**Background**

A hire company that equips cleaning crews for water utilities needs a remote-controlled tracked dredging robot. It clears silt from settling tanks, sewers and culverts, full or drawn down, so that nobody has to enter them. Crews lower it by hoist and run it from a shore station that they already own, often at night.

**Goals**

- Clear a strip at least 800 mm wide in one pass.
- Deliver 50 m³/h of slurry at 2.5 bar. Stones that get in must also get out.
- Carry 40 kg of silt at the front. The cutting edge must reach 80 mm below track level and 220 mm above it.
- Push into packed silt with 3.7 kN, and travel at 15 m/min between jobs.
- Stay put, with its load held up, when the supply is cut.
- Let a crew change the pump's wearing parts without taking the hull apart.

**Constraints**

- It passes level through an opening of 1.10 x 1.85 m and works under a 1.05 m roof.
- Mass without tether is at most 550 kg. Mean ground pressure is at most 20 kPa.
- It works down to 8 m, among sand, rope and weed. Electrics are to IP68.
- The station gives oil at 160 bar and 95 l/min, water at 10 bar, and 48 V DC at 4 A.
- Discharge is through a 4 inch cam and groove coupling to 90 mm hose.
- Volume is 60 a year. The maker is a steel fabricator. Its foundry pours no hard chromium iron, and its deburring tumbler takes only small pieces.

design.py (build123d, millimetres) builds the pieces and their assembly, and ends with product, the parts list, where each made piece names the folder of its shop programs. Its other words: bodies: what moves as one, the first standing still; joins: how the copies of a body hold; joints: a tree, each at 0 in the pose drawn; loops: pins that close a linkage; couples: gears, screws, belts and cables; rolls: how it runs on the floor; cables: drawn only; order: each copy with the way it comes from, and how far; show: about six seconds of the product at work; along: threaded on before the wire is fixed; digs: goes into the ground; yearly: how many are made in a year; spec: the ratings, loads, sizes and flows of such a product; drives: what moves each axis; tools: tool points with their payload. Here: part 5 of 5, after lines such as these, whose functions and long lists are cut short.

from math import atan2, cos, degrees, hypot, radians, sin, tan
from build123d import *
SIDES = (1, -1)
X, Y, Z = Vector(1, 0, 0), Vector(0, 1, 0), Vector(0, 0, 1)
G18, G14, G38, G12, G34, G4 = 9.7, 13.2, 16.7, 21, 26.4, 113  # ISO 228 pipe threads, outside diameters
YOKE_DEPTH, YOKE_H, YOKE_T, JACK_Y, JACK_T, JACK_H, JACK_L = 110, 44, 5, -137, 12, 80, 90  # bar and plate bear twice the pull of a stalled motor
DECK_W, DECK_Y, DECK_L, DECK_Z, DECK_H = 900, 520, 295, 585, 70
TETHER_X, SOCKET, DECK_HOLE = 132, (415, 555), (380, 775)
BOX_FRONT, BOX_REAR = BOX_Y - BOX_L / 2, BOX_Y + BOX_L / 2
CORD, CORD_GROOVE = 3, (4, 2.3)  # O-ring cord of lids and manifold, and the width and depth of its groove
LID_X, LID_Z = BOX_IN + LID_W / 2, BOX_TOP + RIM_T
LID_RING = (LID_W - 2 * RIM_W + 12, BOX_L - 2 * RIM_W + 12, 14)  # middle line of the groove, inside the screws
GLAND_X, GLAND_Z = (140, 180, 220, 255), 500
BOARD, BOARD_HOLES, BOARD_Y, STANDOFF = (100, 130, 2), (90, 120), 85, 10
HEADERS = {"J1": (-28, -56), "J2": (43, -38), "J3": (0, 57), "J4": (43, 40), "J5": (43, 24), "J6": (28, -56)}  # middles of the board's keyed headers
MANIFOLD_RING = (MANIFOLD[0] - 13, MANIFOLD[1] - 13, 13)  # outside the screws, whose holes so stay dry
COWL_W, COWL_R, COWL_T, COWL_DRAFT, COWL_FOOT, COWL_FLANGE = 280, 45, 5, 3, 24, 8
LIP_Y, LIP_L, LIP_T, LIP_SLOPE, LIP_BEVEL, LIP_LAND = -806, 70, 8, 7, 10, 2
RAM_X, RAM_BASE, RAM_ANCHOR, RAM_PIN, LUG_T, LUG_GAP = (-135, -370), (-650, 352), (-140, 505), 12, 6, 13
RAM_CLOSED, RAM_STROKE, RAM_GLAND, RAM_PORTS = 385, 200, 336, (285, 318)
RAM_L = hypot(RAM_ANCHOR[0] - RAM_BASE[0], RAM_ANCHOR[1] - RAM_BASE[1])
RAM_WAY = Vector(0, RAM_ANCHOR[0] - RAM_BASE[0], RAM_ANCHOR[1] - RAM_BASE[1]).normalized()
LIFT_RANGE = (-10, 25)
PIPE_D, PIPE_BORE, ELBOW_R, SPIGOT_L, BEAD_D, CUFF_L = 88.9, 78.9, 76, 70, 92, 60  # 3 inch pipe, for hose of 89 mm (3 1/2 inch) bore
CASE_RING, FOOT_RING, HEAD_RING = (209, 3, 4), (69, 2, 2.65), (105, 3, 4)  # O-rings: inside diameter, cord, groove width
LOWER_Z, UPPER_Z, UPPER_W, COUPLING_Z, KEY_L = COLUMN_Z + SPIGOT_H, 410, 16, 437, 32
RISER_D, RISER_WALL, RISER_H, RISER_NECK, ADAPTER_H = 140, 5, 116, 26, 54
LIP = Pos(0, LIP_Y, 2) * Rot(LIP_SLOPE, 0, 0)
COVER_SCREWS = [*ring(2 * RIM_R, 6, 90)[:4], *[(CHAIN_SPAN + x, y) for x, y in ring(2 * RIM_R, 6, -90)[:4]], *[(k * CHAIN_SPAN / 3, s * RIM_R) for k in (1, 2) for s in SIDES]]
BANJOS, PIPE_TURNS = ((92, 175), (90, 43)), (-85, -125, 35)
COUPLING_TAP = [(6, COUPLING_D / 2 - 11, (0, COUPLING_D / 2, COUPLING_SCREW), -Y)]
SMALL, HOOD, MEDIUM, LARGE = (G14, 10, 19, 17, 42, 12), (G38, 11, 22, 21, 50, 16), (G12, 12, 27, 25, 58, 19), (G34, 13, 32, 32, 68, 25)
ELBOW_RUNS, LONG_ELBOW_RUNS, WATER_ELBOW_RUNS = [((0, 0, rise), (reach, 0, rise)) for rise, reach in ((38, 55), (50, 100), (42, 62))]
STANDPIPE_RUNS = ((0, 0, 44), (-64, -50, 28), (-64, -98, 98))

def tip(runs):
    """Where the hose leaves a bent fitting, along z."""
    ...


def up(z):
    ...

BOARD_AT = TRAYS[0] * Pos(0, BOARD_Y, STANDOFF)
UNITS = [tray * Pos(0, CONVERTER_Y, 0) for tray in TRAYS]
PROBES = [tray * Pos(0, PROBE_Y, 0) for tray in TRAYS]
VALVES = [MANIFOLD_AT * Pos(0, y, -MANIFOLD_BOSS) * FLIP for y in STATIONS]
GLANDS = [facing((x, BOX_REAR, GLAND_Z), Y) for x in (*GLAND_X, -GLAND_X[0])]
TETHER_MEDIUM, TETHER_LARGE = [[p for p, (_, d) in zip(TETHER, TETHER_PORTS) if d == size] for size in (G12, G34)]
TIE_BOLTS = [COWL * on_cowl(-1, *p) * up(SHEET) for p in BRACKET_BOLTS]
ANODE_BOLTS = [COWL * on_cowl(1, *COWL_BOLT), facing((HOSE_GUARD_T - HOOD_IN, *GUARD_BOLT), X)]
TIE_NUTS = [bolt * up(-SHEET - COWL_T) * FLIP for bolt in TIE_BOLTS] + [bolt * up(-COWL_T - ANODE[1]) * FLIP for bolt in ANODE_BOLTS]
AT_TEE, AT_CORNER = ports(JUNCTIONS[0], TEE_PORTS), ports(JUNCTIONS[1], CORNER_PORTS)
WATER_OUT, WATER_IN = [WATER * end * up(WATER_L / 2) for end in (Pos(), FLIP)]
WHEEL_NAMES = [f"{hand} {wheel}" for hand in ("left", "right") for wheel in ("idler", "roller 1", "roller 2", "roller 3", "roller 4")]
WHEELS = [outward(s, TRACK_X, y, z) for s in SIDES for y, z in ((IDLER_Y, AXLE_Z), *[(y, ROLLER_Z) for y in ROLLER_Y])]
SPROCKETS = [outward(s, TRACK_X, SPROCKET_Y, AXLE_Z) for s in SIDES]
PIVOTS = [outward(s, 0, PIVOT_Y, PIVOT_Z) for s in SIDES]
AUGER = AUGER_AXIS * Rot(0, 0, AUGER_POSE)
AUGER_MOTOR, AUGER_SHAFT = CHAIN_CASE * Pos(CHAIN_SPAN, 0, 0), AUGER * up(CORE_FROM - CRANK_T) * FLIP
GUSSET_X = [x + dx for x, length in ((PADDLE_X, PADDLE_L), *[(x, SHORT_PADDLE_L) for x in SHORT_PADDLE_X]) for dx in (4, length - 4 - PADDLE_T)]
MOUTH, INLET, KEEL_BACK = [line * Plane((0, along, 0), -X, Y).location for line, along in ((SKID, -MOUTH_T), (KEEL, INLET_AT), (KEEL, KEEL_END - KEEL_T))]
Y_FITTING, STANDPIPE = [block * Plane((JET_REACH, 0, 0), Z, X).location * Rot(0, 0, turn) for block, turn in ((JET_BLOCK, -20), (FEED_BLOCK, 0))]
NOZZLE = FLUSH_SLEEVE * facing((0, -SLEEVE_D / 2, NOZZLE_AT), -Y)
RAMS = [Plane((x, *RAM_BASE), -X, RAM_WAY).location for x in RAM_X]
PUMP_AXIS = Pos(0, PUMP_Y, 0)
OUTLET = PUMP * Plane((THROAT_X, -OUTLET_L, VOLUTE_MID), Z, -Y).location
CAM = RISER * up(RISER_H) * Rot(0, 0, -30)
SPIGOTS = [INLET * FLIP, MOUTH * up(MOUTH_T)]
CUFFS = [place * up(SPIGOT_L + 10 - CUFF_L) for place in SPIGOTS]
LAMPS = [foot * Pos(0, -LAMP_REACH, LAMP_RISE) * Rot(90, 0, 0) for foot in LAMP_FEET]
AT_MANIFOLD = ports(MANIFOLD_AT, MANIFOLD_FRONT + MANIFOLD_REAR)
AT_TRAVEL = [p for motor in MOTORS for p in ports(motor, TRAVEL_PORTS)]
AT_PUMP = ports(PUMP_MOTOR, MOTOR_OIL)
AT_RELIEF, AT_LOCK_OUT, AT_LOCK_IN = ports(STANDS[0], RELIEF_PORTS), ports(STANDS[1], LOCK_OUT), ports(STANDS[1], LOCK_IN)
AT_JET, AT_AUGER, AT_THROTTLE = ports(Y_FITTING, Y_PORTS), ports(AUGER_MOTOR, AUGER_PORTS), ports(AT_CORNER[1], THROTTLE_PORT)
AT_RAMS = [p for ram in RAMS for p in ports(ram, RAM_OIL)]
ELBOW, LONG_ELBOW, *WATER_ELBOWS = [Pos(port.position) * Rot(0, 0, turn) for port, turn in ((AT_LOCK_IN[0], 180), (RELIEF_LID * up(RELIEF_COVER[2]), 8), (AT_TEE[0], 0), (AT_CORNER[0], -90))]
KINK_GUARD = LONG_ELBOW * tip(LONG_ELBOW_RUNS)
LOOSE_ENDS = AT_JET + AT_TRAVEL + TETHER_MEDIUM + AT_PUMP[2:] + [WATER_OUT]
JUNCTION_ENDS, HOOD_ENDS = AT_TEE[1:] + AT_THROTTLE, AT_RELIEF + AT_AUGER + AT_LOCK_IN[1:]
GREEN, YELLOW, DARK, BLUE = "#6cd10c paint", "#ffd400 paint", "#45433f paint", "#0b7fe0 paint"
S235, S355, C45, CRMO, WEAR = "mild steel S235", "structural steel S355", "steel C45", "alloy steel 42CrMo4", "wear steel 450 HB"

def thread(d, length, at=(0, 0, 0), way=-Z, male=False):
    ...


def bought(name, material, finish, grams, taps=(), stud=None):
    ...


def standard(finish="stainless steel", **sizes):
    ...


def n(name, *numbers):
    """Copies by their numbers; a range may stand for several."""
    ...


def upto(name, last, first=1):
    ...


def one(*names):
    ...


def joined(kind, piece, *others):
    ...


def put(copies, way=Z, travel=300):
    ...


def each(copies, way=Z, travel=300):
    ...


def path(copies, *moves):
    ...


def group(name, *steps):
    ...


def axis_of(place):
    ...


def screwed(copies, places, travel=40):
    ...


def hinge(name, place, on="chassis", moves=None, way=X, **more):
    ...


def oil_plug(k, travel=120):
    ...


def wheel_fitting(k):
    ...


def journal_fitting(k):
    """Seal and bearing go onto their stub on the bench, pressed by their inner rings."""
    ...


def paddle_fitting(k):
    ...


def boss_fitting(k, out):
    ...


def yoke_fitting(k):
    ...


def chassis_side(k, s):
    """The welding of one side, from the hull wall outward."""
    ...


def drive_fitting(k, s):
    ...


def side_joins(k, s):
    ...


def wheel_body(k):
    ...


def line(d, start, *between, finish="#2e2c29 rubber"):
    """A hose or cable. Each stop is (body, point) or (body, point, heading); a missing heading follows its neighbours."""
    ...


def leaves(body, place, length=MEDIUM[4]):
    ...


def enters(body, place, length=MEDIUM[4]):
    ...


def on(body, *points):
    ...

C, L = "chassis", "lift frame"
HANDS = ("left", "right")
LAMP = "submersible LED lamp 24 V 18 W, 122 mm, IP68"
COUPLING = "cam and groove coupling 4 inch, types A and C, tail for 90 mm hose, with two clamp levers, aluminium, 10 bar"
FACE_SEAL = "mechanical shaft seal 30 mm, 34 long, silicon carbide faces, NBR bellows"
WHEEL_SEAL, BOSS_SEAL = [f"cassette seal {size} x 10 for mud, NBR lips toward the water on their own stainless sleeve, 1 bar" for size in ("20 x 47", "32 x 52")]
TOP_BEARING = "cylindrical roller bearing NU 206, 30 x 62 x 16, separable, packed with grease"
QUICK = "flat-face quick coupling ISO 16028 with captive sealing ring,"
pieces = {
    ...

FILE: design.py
    "Lamp glass": bought(LAMP, "glass", "clear", 60),
    "Lamp gasket": bought(LAMP, "silicone", "black silicone", 3),
    "Lamp bezel": bought(LAMP, "aluminium", "white paint", 150),
    "Cam adapter": bought(COUPLING, "aluminium", "#77756f paint", 950, [(G4, RISER_NECK + 2, (0, 0, 0), Z)]),
    "Cam coupler": bought(COUPLING, "aluminium", "aluminium", 1900),
    "Pipe elbow": bought("butt-weld elbow 3 inch, 90 degrees, short radius, 88.9 x 5", "mild steel S235", GREEN, 1240),
    "Hose cuff": bought("cuff of the corrugated suction hose, 89 mm bore, wire-reinforced, least bend radius 270, with band clamp", "rubber", "black rubber", 300),
    "Seal head": bought(FACE_SEAL, "stainless steel", "stainless steel", 90),
    "Seal seat": bought(FACE_SEAL, "ceramic", "dark grey", 10),
    "Seal cup": bought(FACE_SEAL, "rubber NBR", "black rubber", 4),
    **{f"{name} O-ring": {"bought": f"ORING {inner}x{cord}", "material": "rubber NBR", "finish": "black rubber"} for name, (inner, cord, _) in (("Case", CASE_RING), ("Foot", FOOT_RING), ("Head", HEAD_RING))},
    **{f"{name} gasket": bought(f"O-ring cord {CORD} mm, NBR, joined to a ring for a groove {line[0]} x {line[1]}", "rubber NBR", "black rubber", grams) for name, line, grams in (("Lid", LID_RING, 13), ("Manifold", MANIFOLD_RING, 5))},
    "Wheel seal": bought(WHEEL_SEAL, "rubber NBR", "black rubber", 24),
    "Wheel seal sleeve": bought(WHEEL_SEAL, "stainless steel", "stainless steel", 15),
    "Boss seal": bought(BOSS_SEAL, "rubber NBR", "black rubber", 24),
    "Boss seal sleeve": bought(BOSS_SEAL, "stainless steel", "stainless steel", 18),
    "Oil seal": bought("rotary shaft seal 30 x 52 x 7, type A, nbr", "rubber NBR", "black rubber", 19),
    "Oil plug": bought("taper plug DIN 906 R1/8", "stainless steel", "stainless steel", 3, stud=(G18, 8)),
    "Air valve": bought("air release valve G1/4 with floating ball, for submersible pumps", "stainless steel", "stainless steel", 30, stud=(G14, 7)),
    "Grease nipple": bought("stainless cone grease nipple R1/8", "stainless steel", "stainless steel", 6, stud=(G18, 5.5)),
    "Shaft coupling": bought("hub for jaw coupling size 28, bore 25 with keyway", "aluminium", "aluminium", 300, COUPLING_TAP),
    "Coupling spider": bought("spider for jaw coupling size 28, 98 Shore A, 160 N m", "polyurethane rubber", "red rubber", 25),
    "Weld nut": bought("hexagon weld nut DIN 929 M10", S235, GREEN, 10, [(10, 8, (0, 0, 0), Z)]),
    **{name: bought(f"{size} swivel hose fitting with captive sealing ring and crimped ferrule", "steel", "chrome", grams, stud=sizes[:2])
       for name, size, sizes, grams in (("Small hose end", "G1/4", SMALL, 55), ("Hose end", "G1/2", MEDIUM, 150), ("Large hose end", "G3/4", LARGE, 270),
                                        ("Hood hose end", "G3/8", HOOD, 90), ("Elbow hose end", "G3/8 90 degree", HOOD, 130), ("Long elbow", "G3/8 long 90 degree", HOOD, 170),
                                        ("Water elbow", "G1/2 90 degree", MEDIUM, 200), ("Standpipe", "G1/2 bent standpipe", MEDIUM, 290))},
    # No hose of the tether fits another's coupling: pressure is a nipple and return a socket, in two sizes; the drain is smaller, and water has claws
    "Tether coupling": bought(f"{QUICK} nipple size 12.5, G1/2", "stainless steel", "stainless steel", 160, stud=(G12, 12)),
    "Return coupling": bought(f"{QUICK} socket size 12.5, G1/2", "stainless steel", "stainless steel", 400, stud=(G12, 12)),
    "Large tether coupling": bought(f"{QUICK} nipple size 19, G3/4", "stainless steel", "stainless steel", 270, stud=(G34, 13)),
    "Large return coupling": bought(f"{QUICK} socket size 19, G3/4", "stainless steel", "stainless steel", 780, stud=(G34, 13)),
    "Drain coupling": bought(f"{QUICK} nipple size 6.3, G1/2", "stainless steel", "stainless steel", 110, stud=(G12, 12)),
    "Water coupling": bought("claw coupling for water, 40 mm claws, G1/2 with sealing ring, 10 bar", "brass", "brass", 110, stud=(G12, 12)),
    "Tether socket": bought("keyed underwater DC power inlet socket, 4 poles, 48 V 10 A, M25 x 1.5, with moulded tail", "stainless steel", "stainless steel", 380, stud=(25, 24)),
    "Socket nut": bought("lock nut M25 x 1.5", "stainless steel", "stainless steel", 12, [(25, 5, (0, 0, 0), Z)]),
    "Cable gland": bought("submersible gland M20 x 1.5, long thread, with O-ring, cable 6 to 12 mm, IP68", "brass", "nickel", 45, stud=(20, 12)),
    "Gland nut": bought("lock nut M20 x 1.5", "brass", "nickel", 7, [(20, 4, (0, 0, 0), Z)]),
    "Column plug": bought("taper plug DIN 906 R1/4", "stainless steel", "stainless steel", 8, stud=(G14, 10)),
    "Screw plug": bought("screw plug M22 x 1.5 with hexagon socket and captive sealing ring", "stainless steel", "stainless steel", 48, stud=(22, 12)),
    "Jet nozzle": bought("jet nozzle M8, 3 mm", "brass", "brass", 18, stud=(8, 7)),
    "Eye bolt": bought("eye bolt DIN 580 M12", "steel", GREEN, 180, stud=(12, 20)),  # lifts the cowl off; the robot is slung from its bridge and deck
    "Standoff": bought("hexagon standoff M3 x 10, male and female", "brass", "brass", 2, [(3, 7, (0, 0, STANDOFF))], (3, 6)),
    "Key": bought(f"feather key 8 x 7, {KEY_L} long, round ends", C45, "bright steel", 13),
    **{name: bought(f"shaft circlip DIN 471 {size}", "spring steel", "blackened spring steel", grams)
       for name, size, grams in (("Wheel circlip", "20 x 1.2", 1.3), ("Shaft circlip", "35 x 1.5", 4), ("Top circlip", "30 x 1.5", 3.3))},
    "Column circlip": bought("bore circlip DIN 472 62 x 2", "spring steel", "blackened spring steel", 11),
    "Cylinder circlip": bought("shaft circlip DIN 471 12 x 1", "stainless spring steel", "stainless steel", 0.5),
    "Thrust bearing inner": bought("double-row angular contact ball bearing 3207-2RS, 35 x 72 x 27", "steel", "steel", 150),
    "Thrust bearing outer": bought("double-row angular contact ball bearing 3207-2RS, 35 x 72 x 27", "steel", "steel", 290),
    "Top bearing inner": bought(TOP_BEARING, "steel", "steel", 55),
    "Top bearing outer": bought(TOP_BEARING, "steel", "steel", 145),
    **standard("steel", Wheel_bearing_inner="BEARING 6204", Wheel_bearing_outer="BEARING 6204", Boss_bearing_inner="BEARING 6205", Boss_bearing_outer="BEARING 6205"),
    **standard(Axle_washer="ISO7089 M10", Jack_stud=f"ROD M12x{JACK_L}", Jack_nut="ISO4032 M12", Jam_nut="ISO4035 M12",
               Stand_screw="ISO4762 M6x90", Base_bolt="ISO4017 M8x16", Wear_plate_bolt="ISO4017 M8x16", Volute_bolt="ISO4017 M8x20",
               Back_plate_bolt="ISO4017 M8x25", Adapter_screw="ISO4762 M8x16", Pump_motor_bolt="ISO4762 M12x45", Outlet_bolt="ISO4017 M8x25", Foot_screw="ISO4762 M8x25", Mast_bolt="ISO4017 M10x25",
               Swivel_screw="ISO4762 M8x12", Lamp_screw="ISO4762 M5x12", Board_screw="ISO7380 M3x6", Tray_screw="ISO7380 M3x8", Manifold_screw="ISO4762 M6x16",
               Hub_screw="ISO4026 M8x8", Coupling_screw="ISO4026 M6x10", Impeller_bolt="ISO4017 M10x25", Column_screw="ISO4762 M8x55", Lid_screw="ISO7380 M6x12", Cowl_screw="ISO7380 M6x20",
               Pivot_screw="ISO4762 M6x16", Tie_bolt="ISO4017 M8x20", Anode_bolt="ISO4017 M8x30", Tie_nut="ISO7040 M8", Tee_screw="ISO4762 M6x20", Corner_screw="ISO7380 M6x14", Cover_screw="ISO7380 M5x16"),
    **standard(GREEN, Crank_screw="ISO10642 M8x20", Case_screw="ISO10642 M8x16"),
    **standard("zinc flake steel", Axle_bolt="ISO4017 M10x25", Motor_bolt="ISO4017 M10x35", Flange_bolt="ISO4017 M10x35", Auger_motor_screw="ISO4762 M10x35",
               Boss_screw="ISO4762 M8x25", Boss_nut="ISO7040 M8", Valve_screw="ISO4762 M5x30", Sprocket_bolt="ISO4017 M8x16"),  # class 10.9
}
pieces["Yoke bar"]["threads"] = [thread(12, JACK_T, way=Z)]

hood = [*one("Hood shell", "Hood lip", "Left hood end", "Right hood end", "Jet bar", "Jet block", "Feed block", "Flush sleeve", "Cross tube", "Crest rib", "Hose guard", "Sump floor", "Mouth plate", "Valve shelf", "Shelf cheek"),
        *one("Hose skid", "Guard rib", "Hood rib", "Divider", "Side divider", "Middle divider", "Cylinder lug", "Long lug", "Frame rib", "Eye boss", "Frame deck", "Chain case", "Chain gasket", "Chain cover", "Bar clamp"),
        *[copy for name in ("Skid stay", "Lift arm", "Hook rib", "Valve post", "Valve stand", "Sump cheek", "End rib", "Bar bracket", "Bar hook") for copy in upto(name, 2)], "Suction spigot-2", "Hose cuff-2"]
blades, paddles, gussets = upto("Short blade", 2) + upto("Long blade", 2), one("Paddle") + upto("Short paddle", 2), upto("Paddle gusset", len(GUSSET_X))
bodies = {
    C: one("Hull floor"),
    L: [*hood, *one("Jet nozzle", "Auger valve", "Auger valve cover", "Lift valve", "Auger motor", "Roller chain"), *upto("Screw plug", 3), *upto("Pivot bush", 2), *upto("Stand screw", 4), *upto("Auger motor screw", 4),
        *upto("Case screw", 4), *upto("Cover screw", len(COVER_SCREWS)), *upto("Counterbalance cartridge", 2), *upto("Boss screw", 12, 9), *upto("Boss nut", 12, 9), "Bearing boss-3", *n("Boss bearing outer", 3, 4), *n("Boss seal", 3, 4),
        *n("Oil plug", 13, 16), "Anode-2", "Anode bolt-2", "Tie nut-4", *upto("Cylinder pin", 2), *upto("Cylinder circlip", 2),
        *upto("Hose end", 2), *upto("Hood hose end", len(HOOD_ENDS)), *upto("Small hose end", 4), *one("Elbow hose end", "Long elbow", "Kink guard", "Standpipe", "Y fitting")],
    "auger": [*one("Auger core", "Left crank", "Right crank", "Auger stub", "Auger shaft", "Crank cap", "Crank screw", "Auger key", "Sprocket spacer", "Chain sprocket", "Sprocket washer", "Sprocket bolt"),
              *blades, *paddles, *gussets, *n("Boss bearing inner", 3, 4), *n("Boss seal sleeve", 3, 4)],
    "auger pinion": ["Auger motor shaft-1", "Chain sprocket-2", "Sprocket washer-2", "Sprocket bolt-2"],
    "impeller": [*one("Impeller", "Impeller cap", "Impeller bolt", "Pump shaft", "Seal head", "Thrust bearing inner", "Top bearing inner", "Shaft circlip", "Top circlip", "Coupling spider", "Pump motor shaft"),
                 *upto("Key", 2), *upto("Shaft coupling", 2), *upto("Coupling screw", 2)],
    **{f"{hand} sprocket": [f"{name}-{k}" for name in ("Sprocket", "Drive hub", "Hub screw", "Stub axle", "Travel motor shaft", "Boss bearing inner", "Boss seal sleeve")] + upto("Flange bolt", 4 * k, 4 * k - 3) for k, hand in enumerate(HANDS, 1)},
    **{name: wheel_body(k) for k, name in enumerate(WHEEL_NAMES)},
    **{f"barrel {k}": n("Cylinder barrel", k) + n("Cylinder eye", k) + n("Small hose end", 2 * k + 3, 2 * k + 4) for k in (1, 2)},
    **{f"rod {k}": n("Cylinder rod", k) + n("Rod guard", k) for k in (1, 2)},
}

# Welds are MAG fillets, unbroken round boxes and water ways; the stainless sleeve is TIG welded with 309L.
# Screws and studs without a lock nut go in with thread locker, which also seals the column screws and the plugs.
# The auger is welded in a jig, and straightened until its stub and its square run true within 0.2. Wear steel is warmed and welded with low-hydrogen wire.
# Wheels, bosses and the chain case are filled with gear oil, and the pump's oil housing four fifths with white oil.
saddles = one("Hood rib", "Divider", "Side divider", "Middle divider", "Bar clamp") + upto("Bar bracket", 2) + upto("Bar hook", 2)
joins = [
    *side_joins(1, 1), *side_joins(2, -1),
    *joined("weld", "Deck-1", *one("Tether bar", "Deck rib"), *upto("Deck post", 2)), *joined("weld", "Box front-2", *upto("Anchor lug", 4), "Corner plate-1"), ["Lamp apron-1", "Lamp bar-1", "weld"],
    *joined("weld", "Hood shell-1", *one("Hood lip", "Left hood end", "Right hood end", "Crest rib", "Hose guard", "Sump floor", "Mouth plate", "Cylinder lug", "Long lug", "Frame rib"), *upto("Hook rib", 2), *saddles),
    *joined("weld", "Mouth plate-1", "Sump floor-1", "Suction spigot-2", "Middle divider-1"), ["Right hood end-1", "End rib-2", "weld"], ["Left hood end-1", "End rib-1", "weld"],
    *joined("weld", "Hood lip-1", *one("Left hood end", "Right hood end", "Sump floor")), *joined("weld", "Jet bar-1", *saddles, *one("Jet block", "Feed block", "Flush sleeve", "Right hood end")),
    *joined("weld", "Cross tube-1", *one("Crest rib", "Frame rib", "Long lug", "Frame deck"), *upto("Hook rib", 2), "Divider-1", *upto("Skid stay", 2)), *joined("weld", "Hose skid-1", "Mouth plate-1", *upto("Skid stay", 2)),
    *joined("weld", "Valve shelf-1", "Crest rib-1", "Valve post-2", "Shelf cheek-1"), *joined("weld", "Frame deck-1", *upto("Lift arm", 2), "Frame rib-1"), ["Eye boss-1", "Frame rib-1", "weld"], ["Side divider-1", "Lift arm-1", "weld"],
    *joined("weld", "Auger core-1", *one("Left crank", "Right crank"), *blades, *paddles, *gussets), ["Auger stub-1", "Left crank-1", "weld"], *[[gusset, paddles[k // 2], "weld"] for k, gusset in enumerate(gussets)],
    *joined("weld", "Keel-1", *one("Pump base", "Inlet plate", "Inlet roof", "Keel end")), *joined("weld", "Inlet plate-1", *one("Inlet roof", "Suction spigot")), *joined("weld", "Pump base-1", *one("Inlet roof", "Keel end")),
    *joined("weld", "Pipe elbow-1", *one("Outlet flange", "Riser foot")), *joined("weld", "Riser-1", *one("Riser foot", "Riser neck")), ["Mast-1", "Mast foot-1", "weld"],
    *joined("weld", "Water pipe-1", *upto("Corner guard", 2)), *joined("weld", "Hose guard-1", *one("Right hood end", "Guard rib")),
    ["Cam coupler-1", "Cam adapter-1", "clamp"],  # its two cam levers draw it onto its gasket
    ["Seal head-1", "Pump shaft-1", "press"],  # it is the rubber bellows inside the head that grips
    *[[f"Wheel circlip-{2 * k + end}", f"Wheel axle-{k + 1}", "snap"] for k in range(len(WHEELS)) for end in (1, 2)],
    *[[f"{ring_name}-{2 * k + end}", holder, "press"] for k in range(len(WHEELS)) for end in (1, 2)
      for ring_name, holder in (("Wheel bearing inner", f"Wheel axle-{k + 1}"), ("Wheel seal sleeve", f"Wheel axle-{k + 1}"), ("Wheel bearing outer", wheel_body(k)[0]), ("Wheel seal", wheel_body(k)[0]))],
    *[[f"Boss seal-{k}", f"Bearing boss-{k}", "press"] for k in (1, 2, 3)], *joined("press", "Chain case-1", "Boss seal-4", "Boss bearing outer-4"), ["Kink guard-1", "Long elbow-1", "press"],
    *[[f"Rod guard-{k}", f"Cylinder rod-{k}", "press"] for k in (1, 2)],
    *[[f"{name}-{k}", stub, "press"] for k, stub in enumerate(upto("Stub axle", 2) + one("Auger stub", "Auger shaft"), 1) for name in ("Boss bearing inner", "Boss seal sleeve")],
    *joined("press", "Pump shaft-1", *one("Thrust bearing inner", "Top bearing inner")), ["Top bearing outer-1", "Pump column-1", "press"], ["Oil seal-1", "Oil housing-1", "press"],
    ["Seal cup-1", "Back plate-1", "press"], ["Seal seat-1", "Seal cup-1", "press"], ["Shaft circlip-1", "Pump shaft-1", "snap"], ["Top circlip-1", "Pump shaft-1", "snap"], ["Column circlip-1", "Pump column-1", "snap"],
    *[[f"Cylinder circlip-{k}", f"Cylinder pin-{k}", "snap"] for k in range(1, 5)],
]

SLOPE_OUT = Vector(0, 1, 1).normalized()
order = [
    put(one("Hull floor")), put(n("Hull wall", 1), X, 60), put(n("Hull wall", 2), -X, 60), put(one("Cross beam"), X, 800), *chassis_side(1, 1), *chassis_side(2, -1), put(one("Lifting bridge"), -Y, 100),
    group("deck", put(one("Deck")), put(one("Tether bar"), -Z, 100), put(one("Deck rib"), Z, 30), put(upto("Deck post", 2), -Y, 30)), put(["@deck"], Z, 200),
    group("casing",
          put(one("Keel")), *each(one("Inlet plate", "Keel end"), Z, 120), put(one("Pump base"), Y + Z, 120), put(one("Inlet roof"), Z, 60), put(n("Suction spigot", 1), axis_of(SPIGOTS[0]), 140),
          put(one("Wear plate"), Z, 40), put(n("Case O-ring", 1), Z, 20), put(upto("Wear plate bolt", 3), -Z, 18),
          put(one("Volute"), Z, 60), put(upto("Volute bolt", 4), -Z, 170), put(one("Outlet gasket"), axis_of(OUTLET), 40),
          group("outlet", put(one("Outlet flange")), put(one("Pipe elbow"), axis_of(OUTLET), 40), *each(one("Riser foot", "Riser", "Riser neck"), Z, 40)), put(["@outlet"], axis_of(OUTLET), 80),
          *[path(n("Outlet bolt", k), 26 * axis_of(OUTLET), s * 100 * OUTLET.y_axis.direction) for k, s in enumerate(SIDES * 2, 1)]),
    path(["@casing"], Z, -600 * Y), put(upto("Base bolt", 4), -Z, 150), put(one("Cam adapter", "Cam coupler"), Z, 200), put(n("Hose cuff", 1), axis_of(SPIGOTS[0]), 200),
    group("rotor", put(one("Pump shaft")), put(one("Thrust bearing inner", "Thrust bearing outer"), -Z, 140), put(one("Shaft circlip"), -Z, 120), *each(one("Top bearing inner", "Top circlip"), Z, 70), put(n("Key", 2), X, 20)),
    group("oil chamber", put(one("Oil housing")), put(one("Oil seal"), -Z, 40), put(n("Foot O-ring", 2), Z, 20)),
    group("back", put(one("Back plate")), put(n("Foot O-ring", 1), Z, 20), put(n("Case O-ring", 2), -Z, 20), put(one("Air valve"), Z, 30)),
    group("pump drive", put(one("Pump motor", "Pump motor shaft")), put(n("Shaft coupling", 2), -Z, 60), put(n("Coupling screw", 2), -Y, 30), *[put(n("Banjo pipe", k), X.rotate(Axis.Z, turn), 150) for k, turn in enumerate(PIPE_TURNS, 1)]),
    group("cartridge",  # it lifts out between the boxes, and leaves the casing in the hull
          put(one("Pump column")), *each(one("Top bearing outer", "Column circlip"), -Z, 100), put(["@rotor"], -Z, 200), put(["@oil chamber"], -Z, 130), put(["@back"], -Z, 100), put(upto("Column screw", 4), -Z, 70), put(one("Seal cup", "Seal seat", "Seal head"), -Z, 80),
          put(n("Key", 1), X, 20), put(one("Impeller"), -Z, 50), put(one("Impeller cap"), -Z, 60), put(one("Impeller bolt"), -Z, 70), oil_plug(14), oil_plug(15),
          put(n("Shaft coupling", 1), Z, 100), *each(["Coupling screw-1", "Column plug-1"], Y, 100), put(one("Coupling spider"), Z, 60), put(one("Head O-ring"), Z, 20), put(one("Motor adapter"), Z, 40),
          put(upto("Adapter screw", 4), Z, 50), put(["@pump drive"], Z, 90), put(upto("Pump motor bolt", 2), -Z, 60)),
    put(["@cartridge"], Z, 450), put(upto("Back plate bolt", 4), Z, 450),
    group("hood",
          put(one("Hood shell")), put(one("Hood lip"), -Y, 60), *each(upto("Sump cheek", 2), Y, 220), put(one("Sump floor"), -axis_of(LIP), 60), *each(one("Mouth plate") + n("Suction spigot", 2), axis_of(MOUTH), 220),
          *each(saddles, -Y, 300), put(one("Left hood end"), X, 40), put(one("Right hood end"), -X, 40), put(upto("End rib", 2), -Y, 120),
          put(one("Jet block", "Feed block"), Z - Y, 100), put(one("Jet bar"), -X, 900), put(one("Flush sleeve"), X, 130), *each(one("Cylinder lug", "Hose guard"), SLOPE_OUT, 100), put(one("Guard rib"), X, 20),
          *each(upto("Lift arm", 2), Y, 100), put(one("Cross tube"), Z, 150), put(one("Frame deck"), Y, 100), *each(one("Long lug", "Frame rib", "Crest rib") + upto("Hook rib", 2) + upto("Valve post", 2) + one("Valve shelf") + upto("Valve stand", 2), Z, 200),
          *each(one("Eye boss", "Shelf cheek"), X, 20), put(one("Hose skid"), axis_of(MOUTH), 100), put(n("Skid stay", 1), X, 30), put(n("Skid stay", 2), -X, 30),
          put(n("Pivot bush", 1), -X, 40), put(n("Pivot bush", 2), X, 40), put(n("Screw plug", 1), X, 30), put(n("Screw plug", 2), -X, 30), put(one("Jet nozzle"), axis_of(NOZZLE), 20), put(n("Hose cuff", 2), axis_of(MOUTH), 70),
          put(n("Anode bolt", 2), X, 40), *each(["Anode-2", "Tie nut-4"], -X, 30),
          group("auger", put(one("Auger core")), *paddle_fitting(0), put(blades[1:2], -X, 400), *paddle_fitting(1), put(blades[:1], -X, 400), put(blades[2:3], X, 400), *paddle_fitting(2), put(blades[3:], X, 400),
                put(one("Right crank"), -X, 40), *each(one("Left crank", "Auger stub"), X, 40), *journal_fitting(3)),
          group("auger shaft", put(one("Auger shaft")), *journal_fitting(4), put(one("Sprocket spacer"), -X, 40), put(one("Auger key"), AUGER_SHAFT.x_axis.direction, 20)),
          group("auger drive", put(one("Chain case")), put(["@auger shaft"], X, 100), put(one("Auger motor", "Auger motor shaft"), X, 80), put(upto("Auger motor screw", 4), X, 160),
                *[put(upto(name, 2), -X, 60) for name in ("Chain sprocket", "Sprocket washer", "Sprocket bolt")], {"put": one("Roller chain"), "in_place": "threaded"},
                *each(one("Chain gasket", "Chain cover"), -X, 30), put(upto("Cover screw", len(COVER_SCREWS)), -X, 30), oil_plug(16, 20)),
          path(["@auger"], -6 * X, -300 * Y), put(["@auger drive"], -X, 190), path(upto("Case screw", 4), 60 * X, -300 * Y), *each(one("Crank cap", "Crank screw"), X, 30), *boss_fitting(3, -Y)),
    put(["@hood"], -Y, 520),
    *[step for k, s in enumerate(SIDES, 1) for step in (put(n("Pivot pin", k), -s * X, 100), put(n("Pivot screw", 2 * k - 1, 2 * k) + n("Grease nipple", k), -s * X, 30), *drive_fitting(k, s), *yoke_fitting(k))],
    *[step for k in range(len(WHEELS)) for step in wheel_fitting(k)],
    {"put": upto("Rubber track", 2), "in_place": "opened"},  # they are endless, and are levered on while the idlers are drawn back
    *[group(f"cylinder {k}", put([f"{name}-{k}" for name in ("Cylinder barrel", "Cylinder eye", "Cylinder rod", "Rod guard")]), put(n("Small hose end", 2 * k + 3, 2 * k + 4), axis_of(AT_RAMS[0]), 20)) for k in (1, 2)],
    *[step for k in (1, 2) for step in (put([f"@cylinder {k}"], Z, 200), path(n("Cylinder pin", k), 30 * X, 100 * Z), put(n("Cylinder pin", k + 2), X, 50), put(n("Cylinder circlip", k, k + 2), -X, 10))],
    group("auger valve", put(one("Auger valve", "Auger valve cover")), put(n("Screw plug", 3), X, 20)), group("lift valve", put(one("Lift valve")), put(upto("Counterbalance cartridge", 2), -X, 40), *screwed(upto("Small hose end", 4), AT_LOCK_OUT, 20)),
    put(["@auger valve", "@lift valve"], Z, 200), put(upto("Stand screw", 4), Z, 130),
    put(upto("Standoff", 4), Z, 200), put(one("Driver board"), Z, 200), put(upto("Board screw", 4), Z, 200), put(one("Converter", "Terminal strip") + upto("Leak probe", 2), Z, 200), put(upto("Tray screw", 6), Z, 200),
    put(upto("Cable gland", 5), Y, 20), *[path(n("Gland nut", k), -40 * Y, (30 if k < 5 else -30) * X, 200 * Z) for k in range(1, 6)], put(upto("Lid gasket", 2), Z, 60), path(one("Control lid"), 20 * Z, 500 * X),
    group("valve pack", put(one("Valve lid")), *each(one("Manifold gasket", "Manifold", "Flow regulator"), Z, 40), put(upto("Manifold screw", 6), -Z, 30), put(upto("Motor spool valve", 3) + one("Lift spool valve"), -Z, 30), put(upto("Valve screw", 16), -Z, 80),
          *screwed(upto("Hood hose end", 10, 7) + upto("Hose end", 18, 13), AT_MANIFOLD, 20)),
    put(["@valve pack"], Z, 150), put(upto("Lid screw", 20), Z, 30),
    put(one("Water tee", "Water corner"), -Y, 60), put(upto("Tee screw", 2) + upto("Corner screw", 2), Y, 25), put(one("Water throttle"), X, 20),
    group("cowl", put(one("Cowl")), put(one("Cowl bracket"), -X, 30), put(one("Eye bolt"), Z, 30), *screwed(upto("Tie bolt", 2) + one("Anode bolt"), TIE_BOLTS + ANODE_BOLTS),
          put(one("Anode"), axis_of(TIE_NUTS[2]), 30), *screwed(upto("Tie nut", 3), TIE_NUTS, 20)),
    put(["@cowl"], Z, 150), put(upto("Cowl screw", 4), Z, 30),
    group("mast", put(one("Mast foot")), put(one("Mast"), Z, 30)), put(["@mast"], Z, 40), put(upto("Foot screw", 4), Z, 40),
    group("lamp bar", put(one("Lamp bar")), put(one("Lamp apron"), -Z, 30)), put(["@lamp bar"], Z, 80), put(one("Mast bolt"), Z, 40),
    put(upto("Lamp bracket", 2), Z, 30), put(upto("Swivel screw", 2), Z, 30),
    *[step for k, lamp in enumerate(LAMPS, 1) for step in (put([f"Lamp {part}-{k}" for part in ("housing", "reflector", "glass", "gasket", "bezel")], axis_of(lamp), 60), put(n("Lamp screw", 2 * k - 1, 2 * k), -axis_of(lamp), 20))],
    put(one("Tether socket"), Z, 40), path(one("Socket nut"), -90 * Z, 400 * Y),

    put(one("Tether coupling", "Return coupling", "Large tether coupling", "Large return coupling", "Drain coupling", "Water coupling"), -Z, 40), put(n("Water coupling", 2), Y, 40),
    *screwed(one("Y fitting", "Standpipe", "Elbow hose end", "Long elbow", "Kink guard") + upto("Water elbow", 2), [Y_FITTING, STANDPIPE, ELBOW, LONG_ELBOW, KINK_GUARD, *WATER_ELBOWS], 20),
    *screwed(upto("Hose end", 12) + upto("Hose end", 21, 19) + upto("Hood hose end", 6), LOOSE_ENDS + JUNCTION_ENDS + HOOD_ENDS, 20), *screwed(upto("Large hose end", 4), TETHER_LARGE + AT_PUMP[:2], 20),
]

# Supplies. All come through the tether from the shore station, whose stop button drops the oil pump's contactor and the 48 V, so that every spool centres.
#   Oil, 160 bar, to 80 l/min: deck couplings -> two DN16 hoses -> pump motor, which the station switches; its case drain returns on its own.
#   Oil, 160 bar, to 35 l/min: deck couplings -> manifold -> valve 1 lift valve and cylinders, valve 2 auger valve and motor, valves 3 and 4 the travel motors.
#     The two share the station's 95 l/min: dredging at a creep takes 75 for the pump, 16 for the auger and 4 for the tracks.
#     The impeller then turns 2230 rpm, 24.5 m/s at its rim, and gives 2.5 bar at 50 m3/h.
#     A regulator holds the lift's feed to 1.5 l/min, and its fine spool meters below that: the hood rises at 8 degrees a second and sinks at 5.
#     The counterbalance valve makes the feed drive the hood down, at 34 bar, so that it cannot run ahead; it also relieves the cylinders at 175 bar.
#   Water, 10 bar: the pipe in the left rail -> middle of the jet bar; one deck coupling -> tee -> middle of the bar, and through the throttle -> its right end.
#   48 V, 4 A, fused and watched for earth leaks at the station: tether socket -> converter. The RS-485 pair of the same cable goes on to J2 of the driver board.
#   24 V, 7 A: converter -> J1 and the 10 A fuse of the board. J3 switches the eight solenoids (1.25 A, one of each valve at a time)
#     through the valve cable and the terminal strip; J4 and J5 switch the lamps (0.75 A each).
#   5 V, 0.1 A: the board's regulator -> controller, RS-485 receiver and the leak probes (left box on J6, right box on J3). No axis has an encoder or a brake.
HOSE, THIN, FAT, HOSE_D = MEDIUM[5], SMALL[5], LARGE[5], HOOD[5]
REAR_WINDOW_Y = BOX_REAR - COWL_FOOT


def through_cowl(port, y, way):
    """Where a manifold port's hose passes the cowl's notch."""
    return C, (AT_MANIFOLD[port].position.X, y, AT_MANIFOLD[port].position.Z), way * Y


def gland(k, way):
    """The stops of a cable that passes gland k outward (1) or inward (-1)."""
    return [(C, (GLANDS[k] * up(z)).position, way * Y) for z in (-14, 30)[::way]]


def header(name, way):
    return C, (BOARD_AT * Pos(*HEADERS[name], BOARD[2] + 12)).position, way * Z


def lead(place, point, way):
    return C, (place * Pos(point)).position, (place * Pos(way)).position - place.position


def to_manifold(port, *way):
    """A hose's way across the bridge and through the cowl's front window to a port of the manifold."""
    return [*on(C, *way), enters(C, AT_MANIFOLD[port], HOOD[4])]


cables = [
    # The four hoses from the manifold to the hood are DN10 with a least bend radius of 50. They run across over the bridge, and bow upward as the hood rises.
    # auger: the two hoses to its motor turn down behind the valve, so that they pass the right box with the hood raised
    line(HOSE_D, leaves(L, AT_RELIEF[1], HOOD[4]), *on(L, (-284, -241, 374, -0.6, 0, -1), (-355, -274, 333, -1, -0.5, -0.2), (-399, -337, 332, 0, -1, 0.1)), enters(L, AT_AUGER[0], HOOD[4])),
    line(HOSE_D, leaves(L, AT_RELIEF[2], HOOD[4]), *on(L, (-283, -243, 412, -0.5, 0, -1), (-362, -276, 374, -1, -0.6, 0), (-400, -339, 367, 0.1, -1, -0.2)), enters(L, AT_AUGER[1], HOOD[4])),
    line(HOSE_D, leaves(L, AT_RELIEF[0], HOOD[4]), *on(L, (-279, -385, 586, -0.2, -0.3, 1)), *to_manifold(3, (-195, -300, 708, 1, 0.1, -0.1), (-193, -97, 633, -0.9, 1, -0.3))),
    line(HOSE_D, leaves(L, KINK_GUARD, 0), leaves(L, KINK_GUARD, 48), *to_manifold(1, (70, -336, 625, 0.4, 0.1, 1), (-167, -132, 617, -1, -0.1, -0.9), (-217, -86, 578, -0.3, 1, -0.1))),
    # lift
    line(HOSE_D, leaves(L, ELBOW * tip(ELBOW_RUNS), 0), *on(L, (5, -398, 483, -1, 0.3, -0.4)), *to_manifold(0, (-113, -296, 571, -0.3, 0.2, 1), (-173, -207, 620, -0.9, 1, -0.4), (-231, -104, 585, -0.3, 1, -0.1))),
    line(HOSE_D, leaves(L, AT_LOCK_IN[1], HOOD[4]), *to_manifold(2, (-119, -191, 635, -1, -0.4, 0.1), (-170, -190, 639, -1, 0.4, 0), (-221, -109, 634, -0.3, 1, -0.2))),
    line(THIN, leaves(L, AT_LOCK_OUT[3], SMALL[4]), *on(L, (-25, -342, 385, -0.6, 0, -1), (-88, -340, 312, -1, 0, 0)), enters("barrel 1", AT_RAMS[0], SMALL[4])),
    line(THIN, leaves(L, AT_LOCK_OUT[2], SMALL[4]), *on(L, (-25, -322, 420, -0.5, 0.1, -1), (-88, -308, 322, -1, 0, 0)), enters("barrel 1", AT_RAMS[1], SMALL[4])),
    line(THIN, leaves(L, AT_LOCK_OUT[1], SMALL[4]), *on(L, (25, -338, 375, -0.3, 0, -1), (-70, -360, 295, -1, 0, 0), (-310, -350, 303, -1, 0, 0)), enters("barrel 2", AT_RAMS[2], SMALL[4])),
    line(THIN, leaves(L, AT_LOCK_OUT[0], SMALL[4]), *on(L, (25, -315, 410, -0.3, 0, -1), (-70, -325, 297, -1, 0, 0), (-310, -312, 308, -1, 0, 0)), enters("barrel 2", AT_RAMS[3], SMALL[4])),
    # tracks
    *[line(HOSE, leaves(C, AT_MANIFOLD[port]), through_cowl(port, REAR_WINDOW_Y, 1), *on(C, *way), enters(C, AT_TRAVEL[k])) for k, (port, way) in enumerate((
        (9, [(-142, 490, 572, 1, 0.1, -1.2), (-20, 492, 455, 1, 0, -0.7), (115, 518, 370, 1, 0.2, -0.7)]),
        (6, [(-192, 490, 510, 0.3, 0, -1), (-90, 497, 395, 1, 0, -0.6), (70, 520, 325, 1, 0.2, -0.4)]),
        (4, [(-266, 492, 510, 0.4, 0, -1), (-205, 510, 390)]),
        (5, [(-228, 490, 510, 0.4, 0, -1), (-162, 510, 370)])))],
    # supplies from the deck
    line(HOSE, leaves(C, TETHER_MEDIUM[0]), *on(C, (-112, 684, 706, -0.6, -1, 0), (-250, 520, 640)), through_cowl(7, REAR_WINDOW_Y, -1), enters(C, AT_MANIFOLD[7])),
    line(HOSE, leaves(C, TETHER_MEDIUM[1]), *on(C, (-55, 685, 700, -0.6, -1, 0), (-205, 520, 640)), through_cowl(8, REAR_WINDOW_Y, -1), enters(C, AT_MANIFOLD[8])),
    line(FAT, leaves(C, TETHER_LARGE[0], LARGE[4]), *on(C, (28, 620, 770, -0.3, -1, 0), (-25, 420, 722)), enters(C, AT_PUMP[0], LARGE[4])),
    line(FAT, leaves(C, TETHER_LARGE[1], LARGE[4]), *on(C, (220, 705, 748, -1, -0.4, 0), (65, 580, 708), (28, 380, 700)), enters(C, AT_PUMP[1], LARGE[4])),
    line(HOSE, leaves(C, TETHER_MEDIUM[2]), *on(C, (108, 672, 700, -0.4, -1, 0), (25, 470, 630)), enters(C, AT_PUMP[2])),
    # jet water: one hose comes from the pipe in the left rail, the other runs beside the pump to the tee; those that go on to the hood bow upward as it rises
    line(HOSE, leaves(C, WATER_OUT), *on(L, (290, -430, 510, -0.6, -1, -0.15)), enters(L, AT_JET[1])),
    line(HOSE, leaves(C, TETHER_MEDIUM[3]), *on(C, (175, 665, 708, -0.4, -1, 0), (120, 535, 625), (78, 430, 485, -0.1, -1, -0.9), (92, 170, 365, 0, -1, 0), (100, 0, 440, 0, -0.5, 1), (92, -75, 585, -0.3, -0.7, 1)),
         enters(C, WATER_ELBOWS[0] * tip(WATER_ELBOW_RUNS), 0)),
    line(HOSE, leaves(C, AT_TEE[1]), *on(C, (84, -177, 568, 0.8, -1, 0.1)), *on(L, (205, -474, 516, 0.1, -1, -0.9)), enters(L, AT_JET[0])),
    line(HOSE, leaves(C, AT_TEE[2]), enters(C, AT_THROTTLE[0])),
    line(HOSE, leaves(C, WATER_ELBOWS[1] * tip(WATER_ELBOW_RUNS), 0), *on(C, (-413, -242, 626, -0.1, -1, 0.3)), *on(L, (-407, -617, 662, -0.1, -1, -0.2)), enters(L, STANDPIPE * tip(STANDPIPE_RUNS), 0)),
    # slurry: the hose is 275 long between its cuffs, within 2 mm over the whole lift, and bends to a radius of 300 at the least
    line(102, leaves(L, CUFFS[1], CUFF_L), enters(C, CUFFS[0], CUFF_L), finish="black rubber"),
    # tether socket to converter, and on from its terminals: RS-485 pair, 24 V
    line(9, *on(C, (*SOCKET, DECK_Z - 24, 0, 0, -1), (370, 553, GLAND_Z, -1, 0, 0), (305, 535, GLAND_Z)), *gland(3, -1), *on(C, (300, 300, 500), (285, 150, 490)), lead(UNITS[0], (25, 0, 32), -Z)),
    line(4, lead(UNITS[0], (25, 25, 32), Z), *on(C, (274, 160, 475, 0.2, 1, 0)), header("J2", -1)),
    line(6, lead(UNITS[0], (-25, 10, 32), Z), *on(C, (217, 135, 475, 0, 1, 0)), header("J1", -1)),
    # valve cable, and the leads of the valves
    line(11, header("J3", 1), *on(C, (200, 325, 490, -1, 0.2, 0.2), (150, 370, GLAND_Z)), *gland(0, 1), *on(C, (90, 528, 490, -1, 0, -0.1), (-90, 528, 490, -1, 0, 0.1)), *gland(4, -1),
         *on(C, (-140, 250, 465), (-145, 145, 428, 0, -1, -0.3)), lead(UNITS[1], (36, 0, 12), -X)),
    # each lead has a plug and a loop of 450 or more, so that the lid is laid aside with its valves
    *[line(5, lead(UNITS[1], (-6 - 8 * k, 15, 12), Y), *on(C, (-LID_X - 40 - 8 * k, 320, 422, 0, 1, 0), (-LID_X, 370 + 8 * k, 426, 1, 0, 0), (-LID_X + 30 + 8 * k, 320, 430, 0, -1, 0)), lead(valve, (0, 0, 76), -Z))
      for k, valve in enumerate(VALVES[::-1])],
    # lamps
    *[line(7, header(name, 1), *on(C, *inside), *gland(k, 1), *on(C, *outside), lead(lamp, (0, 21, -11), Z)) for name, k, lamp, inside, outside in (
        ("J4", 2, LAMPS[0], [(255, 335, GLAND_Z - 8, -0.7, 1, 0.3)], [(200, 503, 545, -0.5, 0, 1), (110, 420, 600), (70, 260, 680), (75, 190, 810), (105, 150, 880)]),
        ("J5", 1, LAMPS[1], [(235, 290, GLAND_Z + 18, -1, 0.7, 0)], [(160, 503, 540, -0.5, 0, 1), (60, 420, 590), (-70, 260, 660), (-100, 190, 810), (-140, 150, 880)]))],
    # leak probes
    line(3, lead(PROBES[0], (0, -36, 10), Z), *on(C, (265, 10, 450, 0.3, 1, 0), (296, 90, 450, 0, 1, 0), (275, 150, 455)), header("J6", -1)),
    line(3, lead(PROBES[1], (0, -36, 10), Z), *on(C, (-255, 20, 445, -0.2, 1, 0)), lead(UNITS[1], (-22, -5, 20), -Z)),
]

product = {
    "name": "Remote-controlled tracked dredging robot",
    "yearly": 60,
    "pieces": pieces,
    "bodies": bodies,
    "joins": joins,
    "joints": [
        *[hinge(f"{hand} track", place, moves=f"{hand} sprocket") for hand, place in zip(HANDS, SPROCKETS)],
        *[hinge(name, place) for name, place in zip(WHEEL_NAMES, WHEELS)],
        hinge("lift", PIVOTS[0], moves=L, way=-X, range=list(LIFT_RANGE)),
        hinge("auger", AUGER, on=L, way=-X),
        hinge("auger pinion", AUGER_MOTOR, on=L, way=-X),
        hinge("impeller", PUMP_AXIS * up(UPPER_Z), way=-Z),
        *[hinge(f"barrel {k}", ram, on=L, range=[-25, 25]) for k, ram in enumerate(RAMS, 1)],
        *[{"name": f"rod {k}", "type": "slide", "on": f"barrel {k}", "moves": f"rod {k}", "at": list((ram * up(RAM_L)).position), "axis": list(RAM_WAY),
           "range": [RAM_CLOSED - RAM_L, RAM_CLOSED + RAM_STROKE - RAM_L]} for k, ram in enumerate(RAMS, 1)],
    ],
    "loops": [{"between": [f"rod {k}", C], "at": [x, *RAM_ANCHOR], "axis": list(X)} for k, x in enumerate(RAM_X, 1)],  # the rods' eyes are ball joints
    "couples": [{"follows": name, "drive": f"{HANDS[k // 5]} track", "between": [wheel_body(k)[k % 5 == 0], f"Sprocket-{k // 5 + 1}"], "belt": f"Rubber track-{k // 5 + 1}"} for k, name in enumerate(WHEEL_NAMES)]
    + [{"follows": "auger pinion", "drive": "auger", "between": n("Chain sprocket", 2, 1), "belt": "Roller chain-1"}],
    "rolls": {"along": list(-Y), "wheels": [[f"{hand} track", f"Sprocket-{k}"] for k, hand in enumerate(HANDS, 1)]},
    # Torques are at the working pressure (rated) and at 160 bar (peak). The cylinders pull with 9.3 kN on a lever of 312 mm (290 to 355 over the range), and the counterbalance valve holds them.
    "drives": [
        *[{"joint": f"{hand} track", "by": [f"Travel motor-{k}", f"Travel motor shaft-{k}"], "rated": 450, "peak": 680, "speed": 140} for k, hand in enumerate(HANDS, 1)],
        {"joint": "lift", "by": one("Cylinder barrel", "Cylinder rod"), "rated": 2200, "peak": 2700, "speed": 8},  # both cylinders together
        {"joint": "auger", "by": one("Auger motor", "Auger motor shaft"), "rated": 260, "peak": 350, "speed": 600},
        {"joint": "impeller", "by": one("Pump motor", "Pump motor shaft"), "rated": 70, "peak": 77, "speed": 13400},
    ],
    "tools": [{"on": "Hood lip-1", "at": [0, LIP_Y + LIP_L / 2, 10], "payload_kg": 40}],
    "digs": hood,  # lowered beyond 0, the hood goes into the silt
    "cables": cables,
    "order": order,
    "show": [
        {"move": {"lift": 25}, "seconds": 1.5},
        {"move": {"roll": 450}, "seconds": 1.5},
        {"move": {"lift": 0}, "seconds": 1.2},
        {"light": True, "seconds": 0.3},
        {"move": {"auger": 1080, "impeller": 3600, "roll": 900}, "seconds": 2.5, "steady": True},
    ],
    "spec": {
        "size": [1650, 960, None], "grams": 420000,
        "loads": [{"on": "Hood lip-1", "newtons": 3700, "way": list(Y)}, {"in": "Volute-1", "bar": 4}, {"in": "Jet bar-1", "bar": 10}],  # the tracks' push; the pump against a shut line; jet water
        "volts": 48, "watts": 170, "ip": 68,
        "flows": [{"of": "water", "bar": 2.5, "in": list((SPIGOTS[0] * up(SPIGOT_L - 5)).position), "out": list((CAM * up(267)).position), "bore": 38}],
    },
}
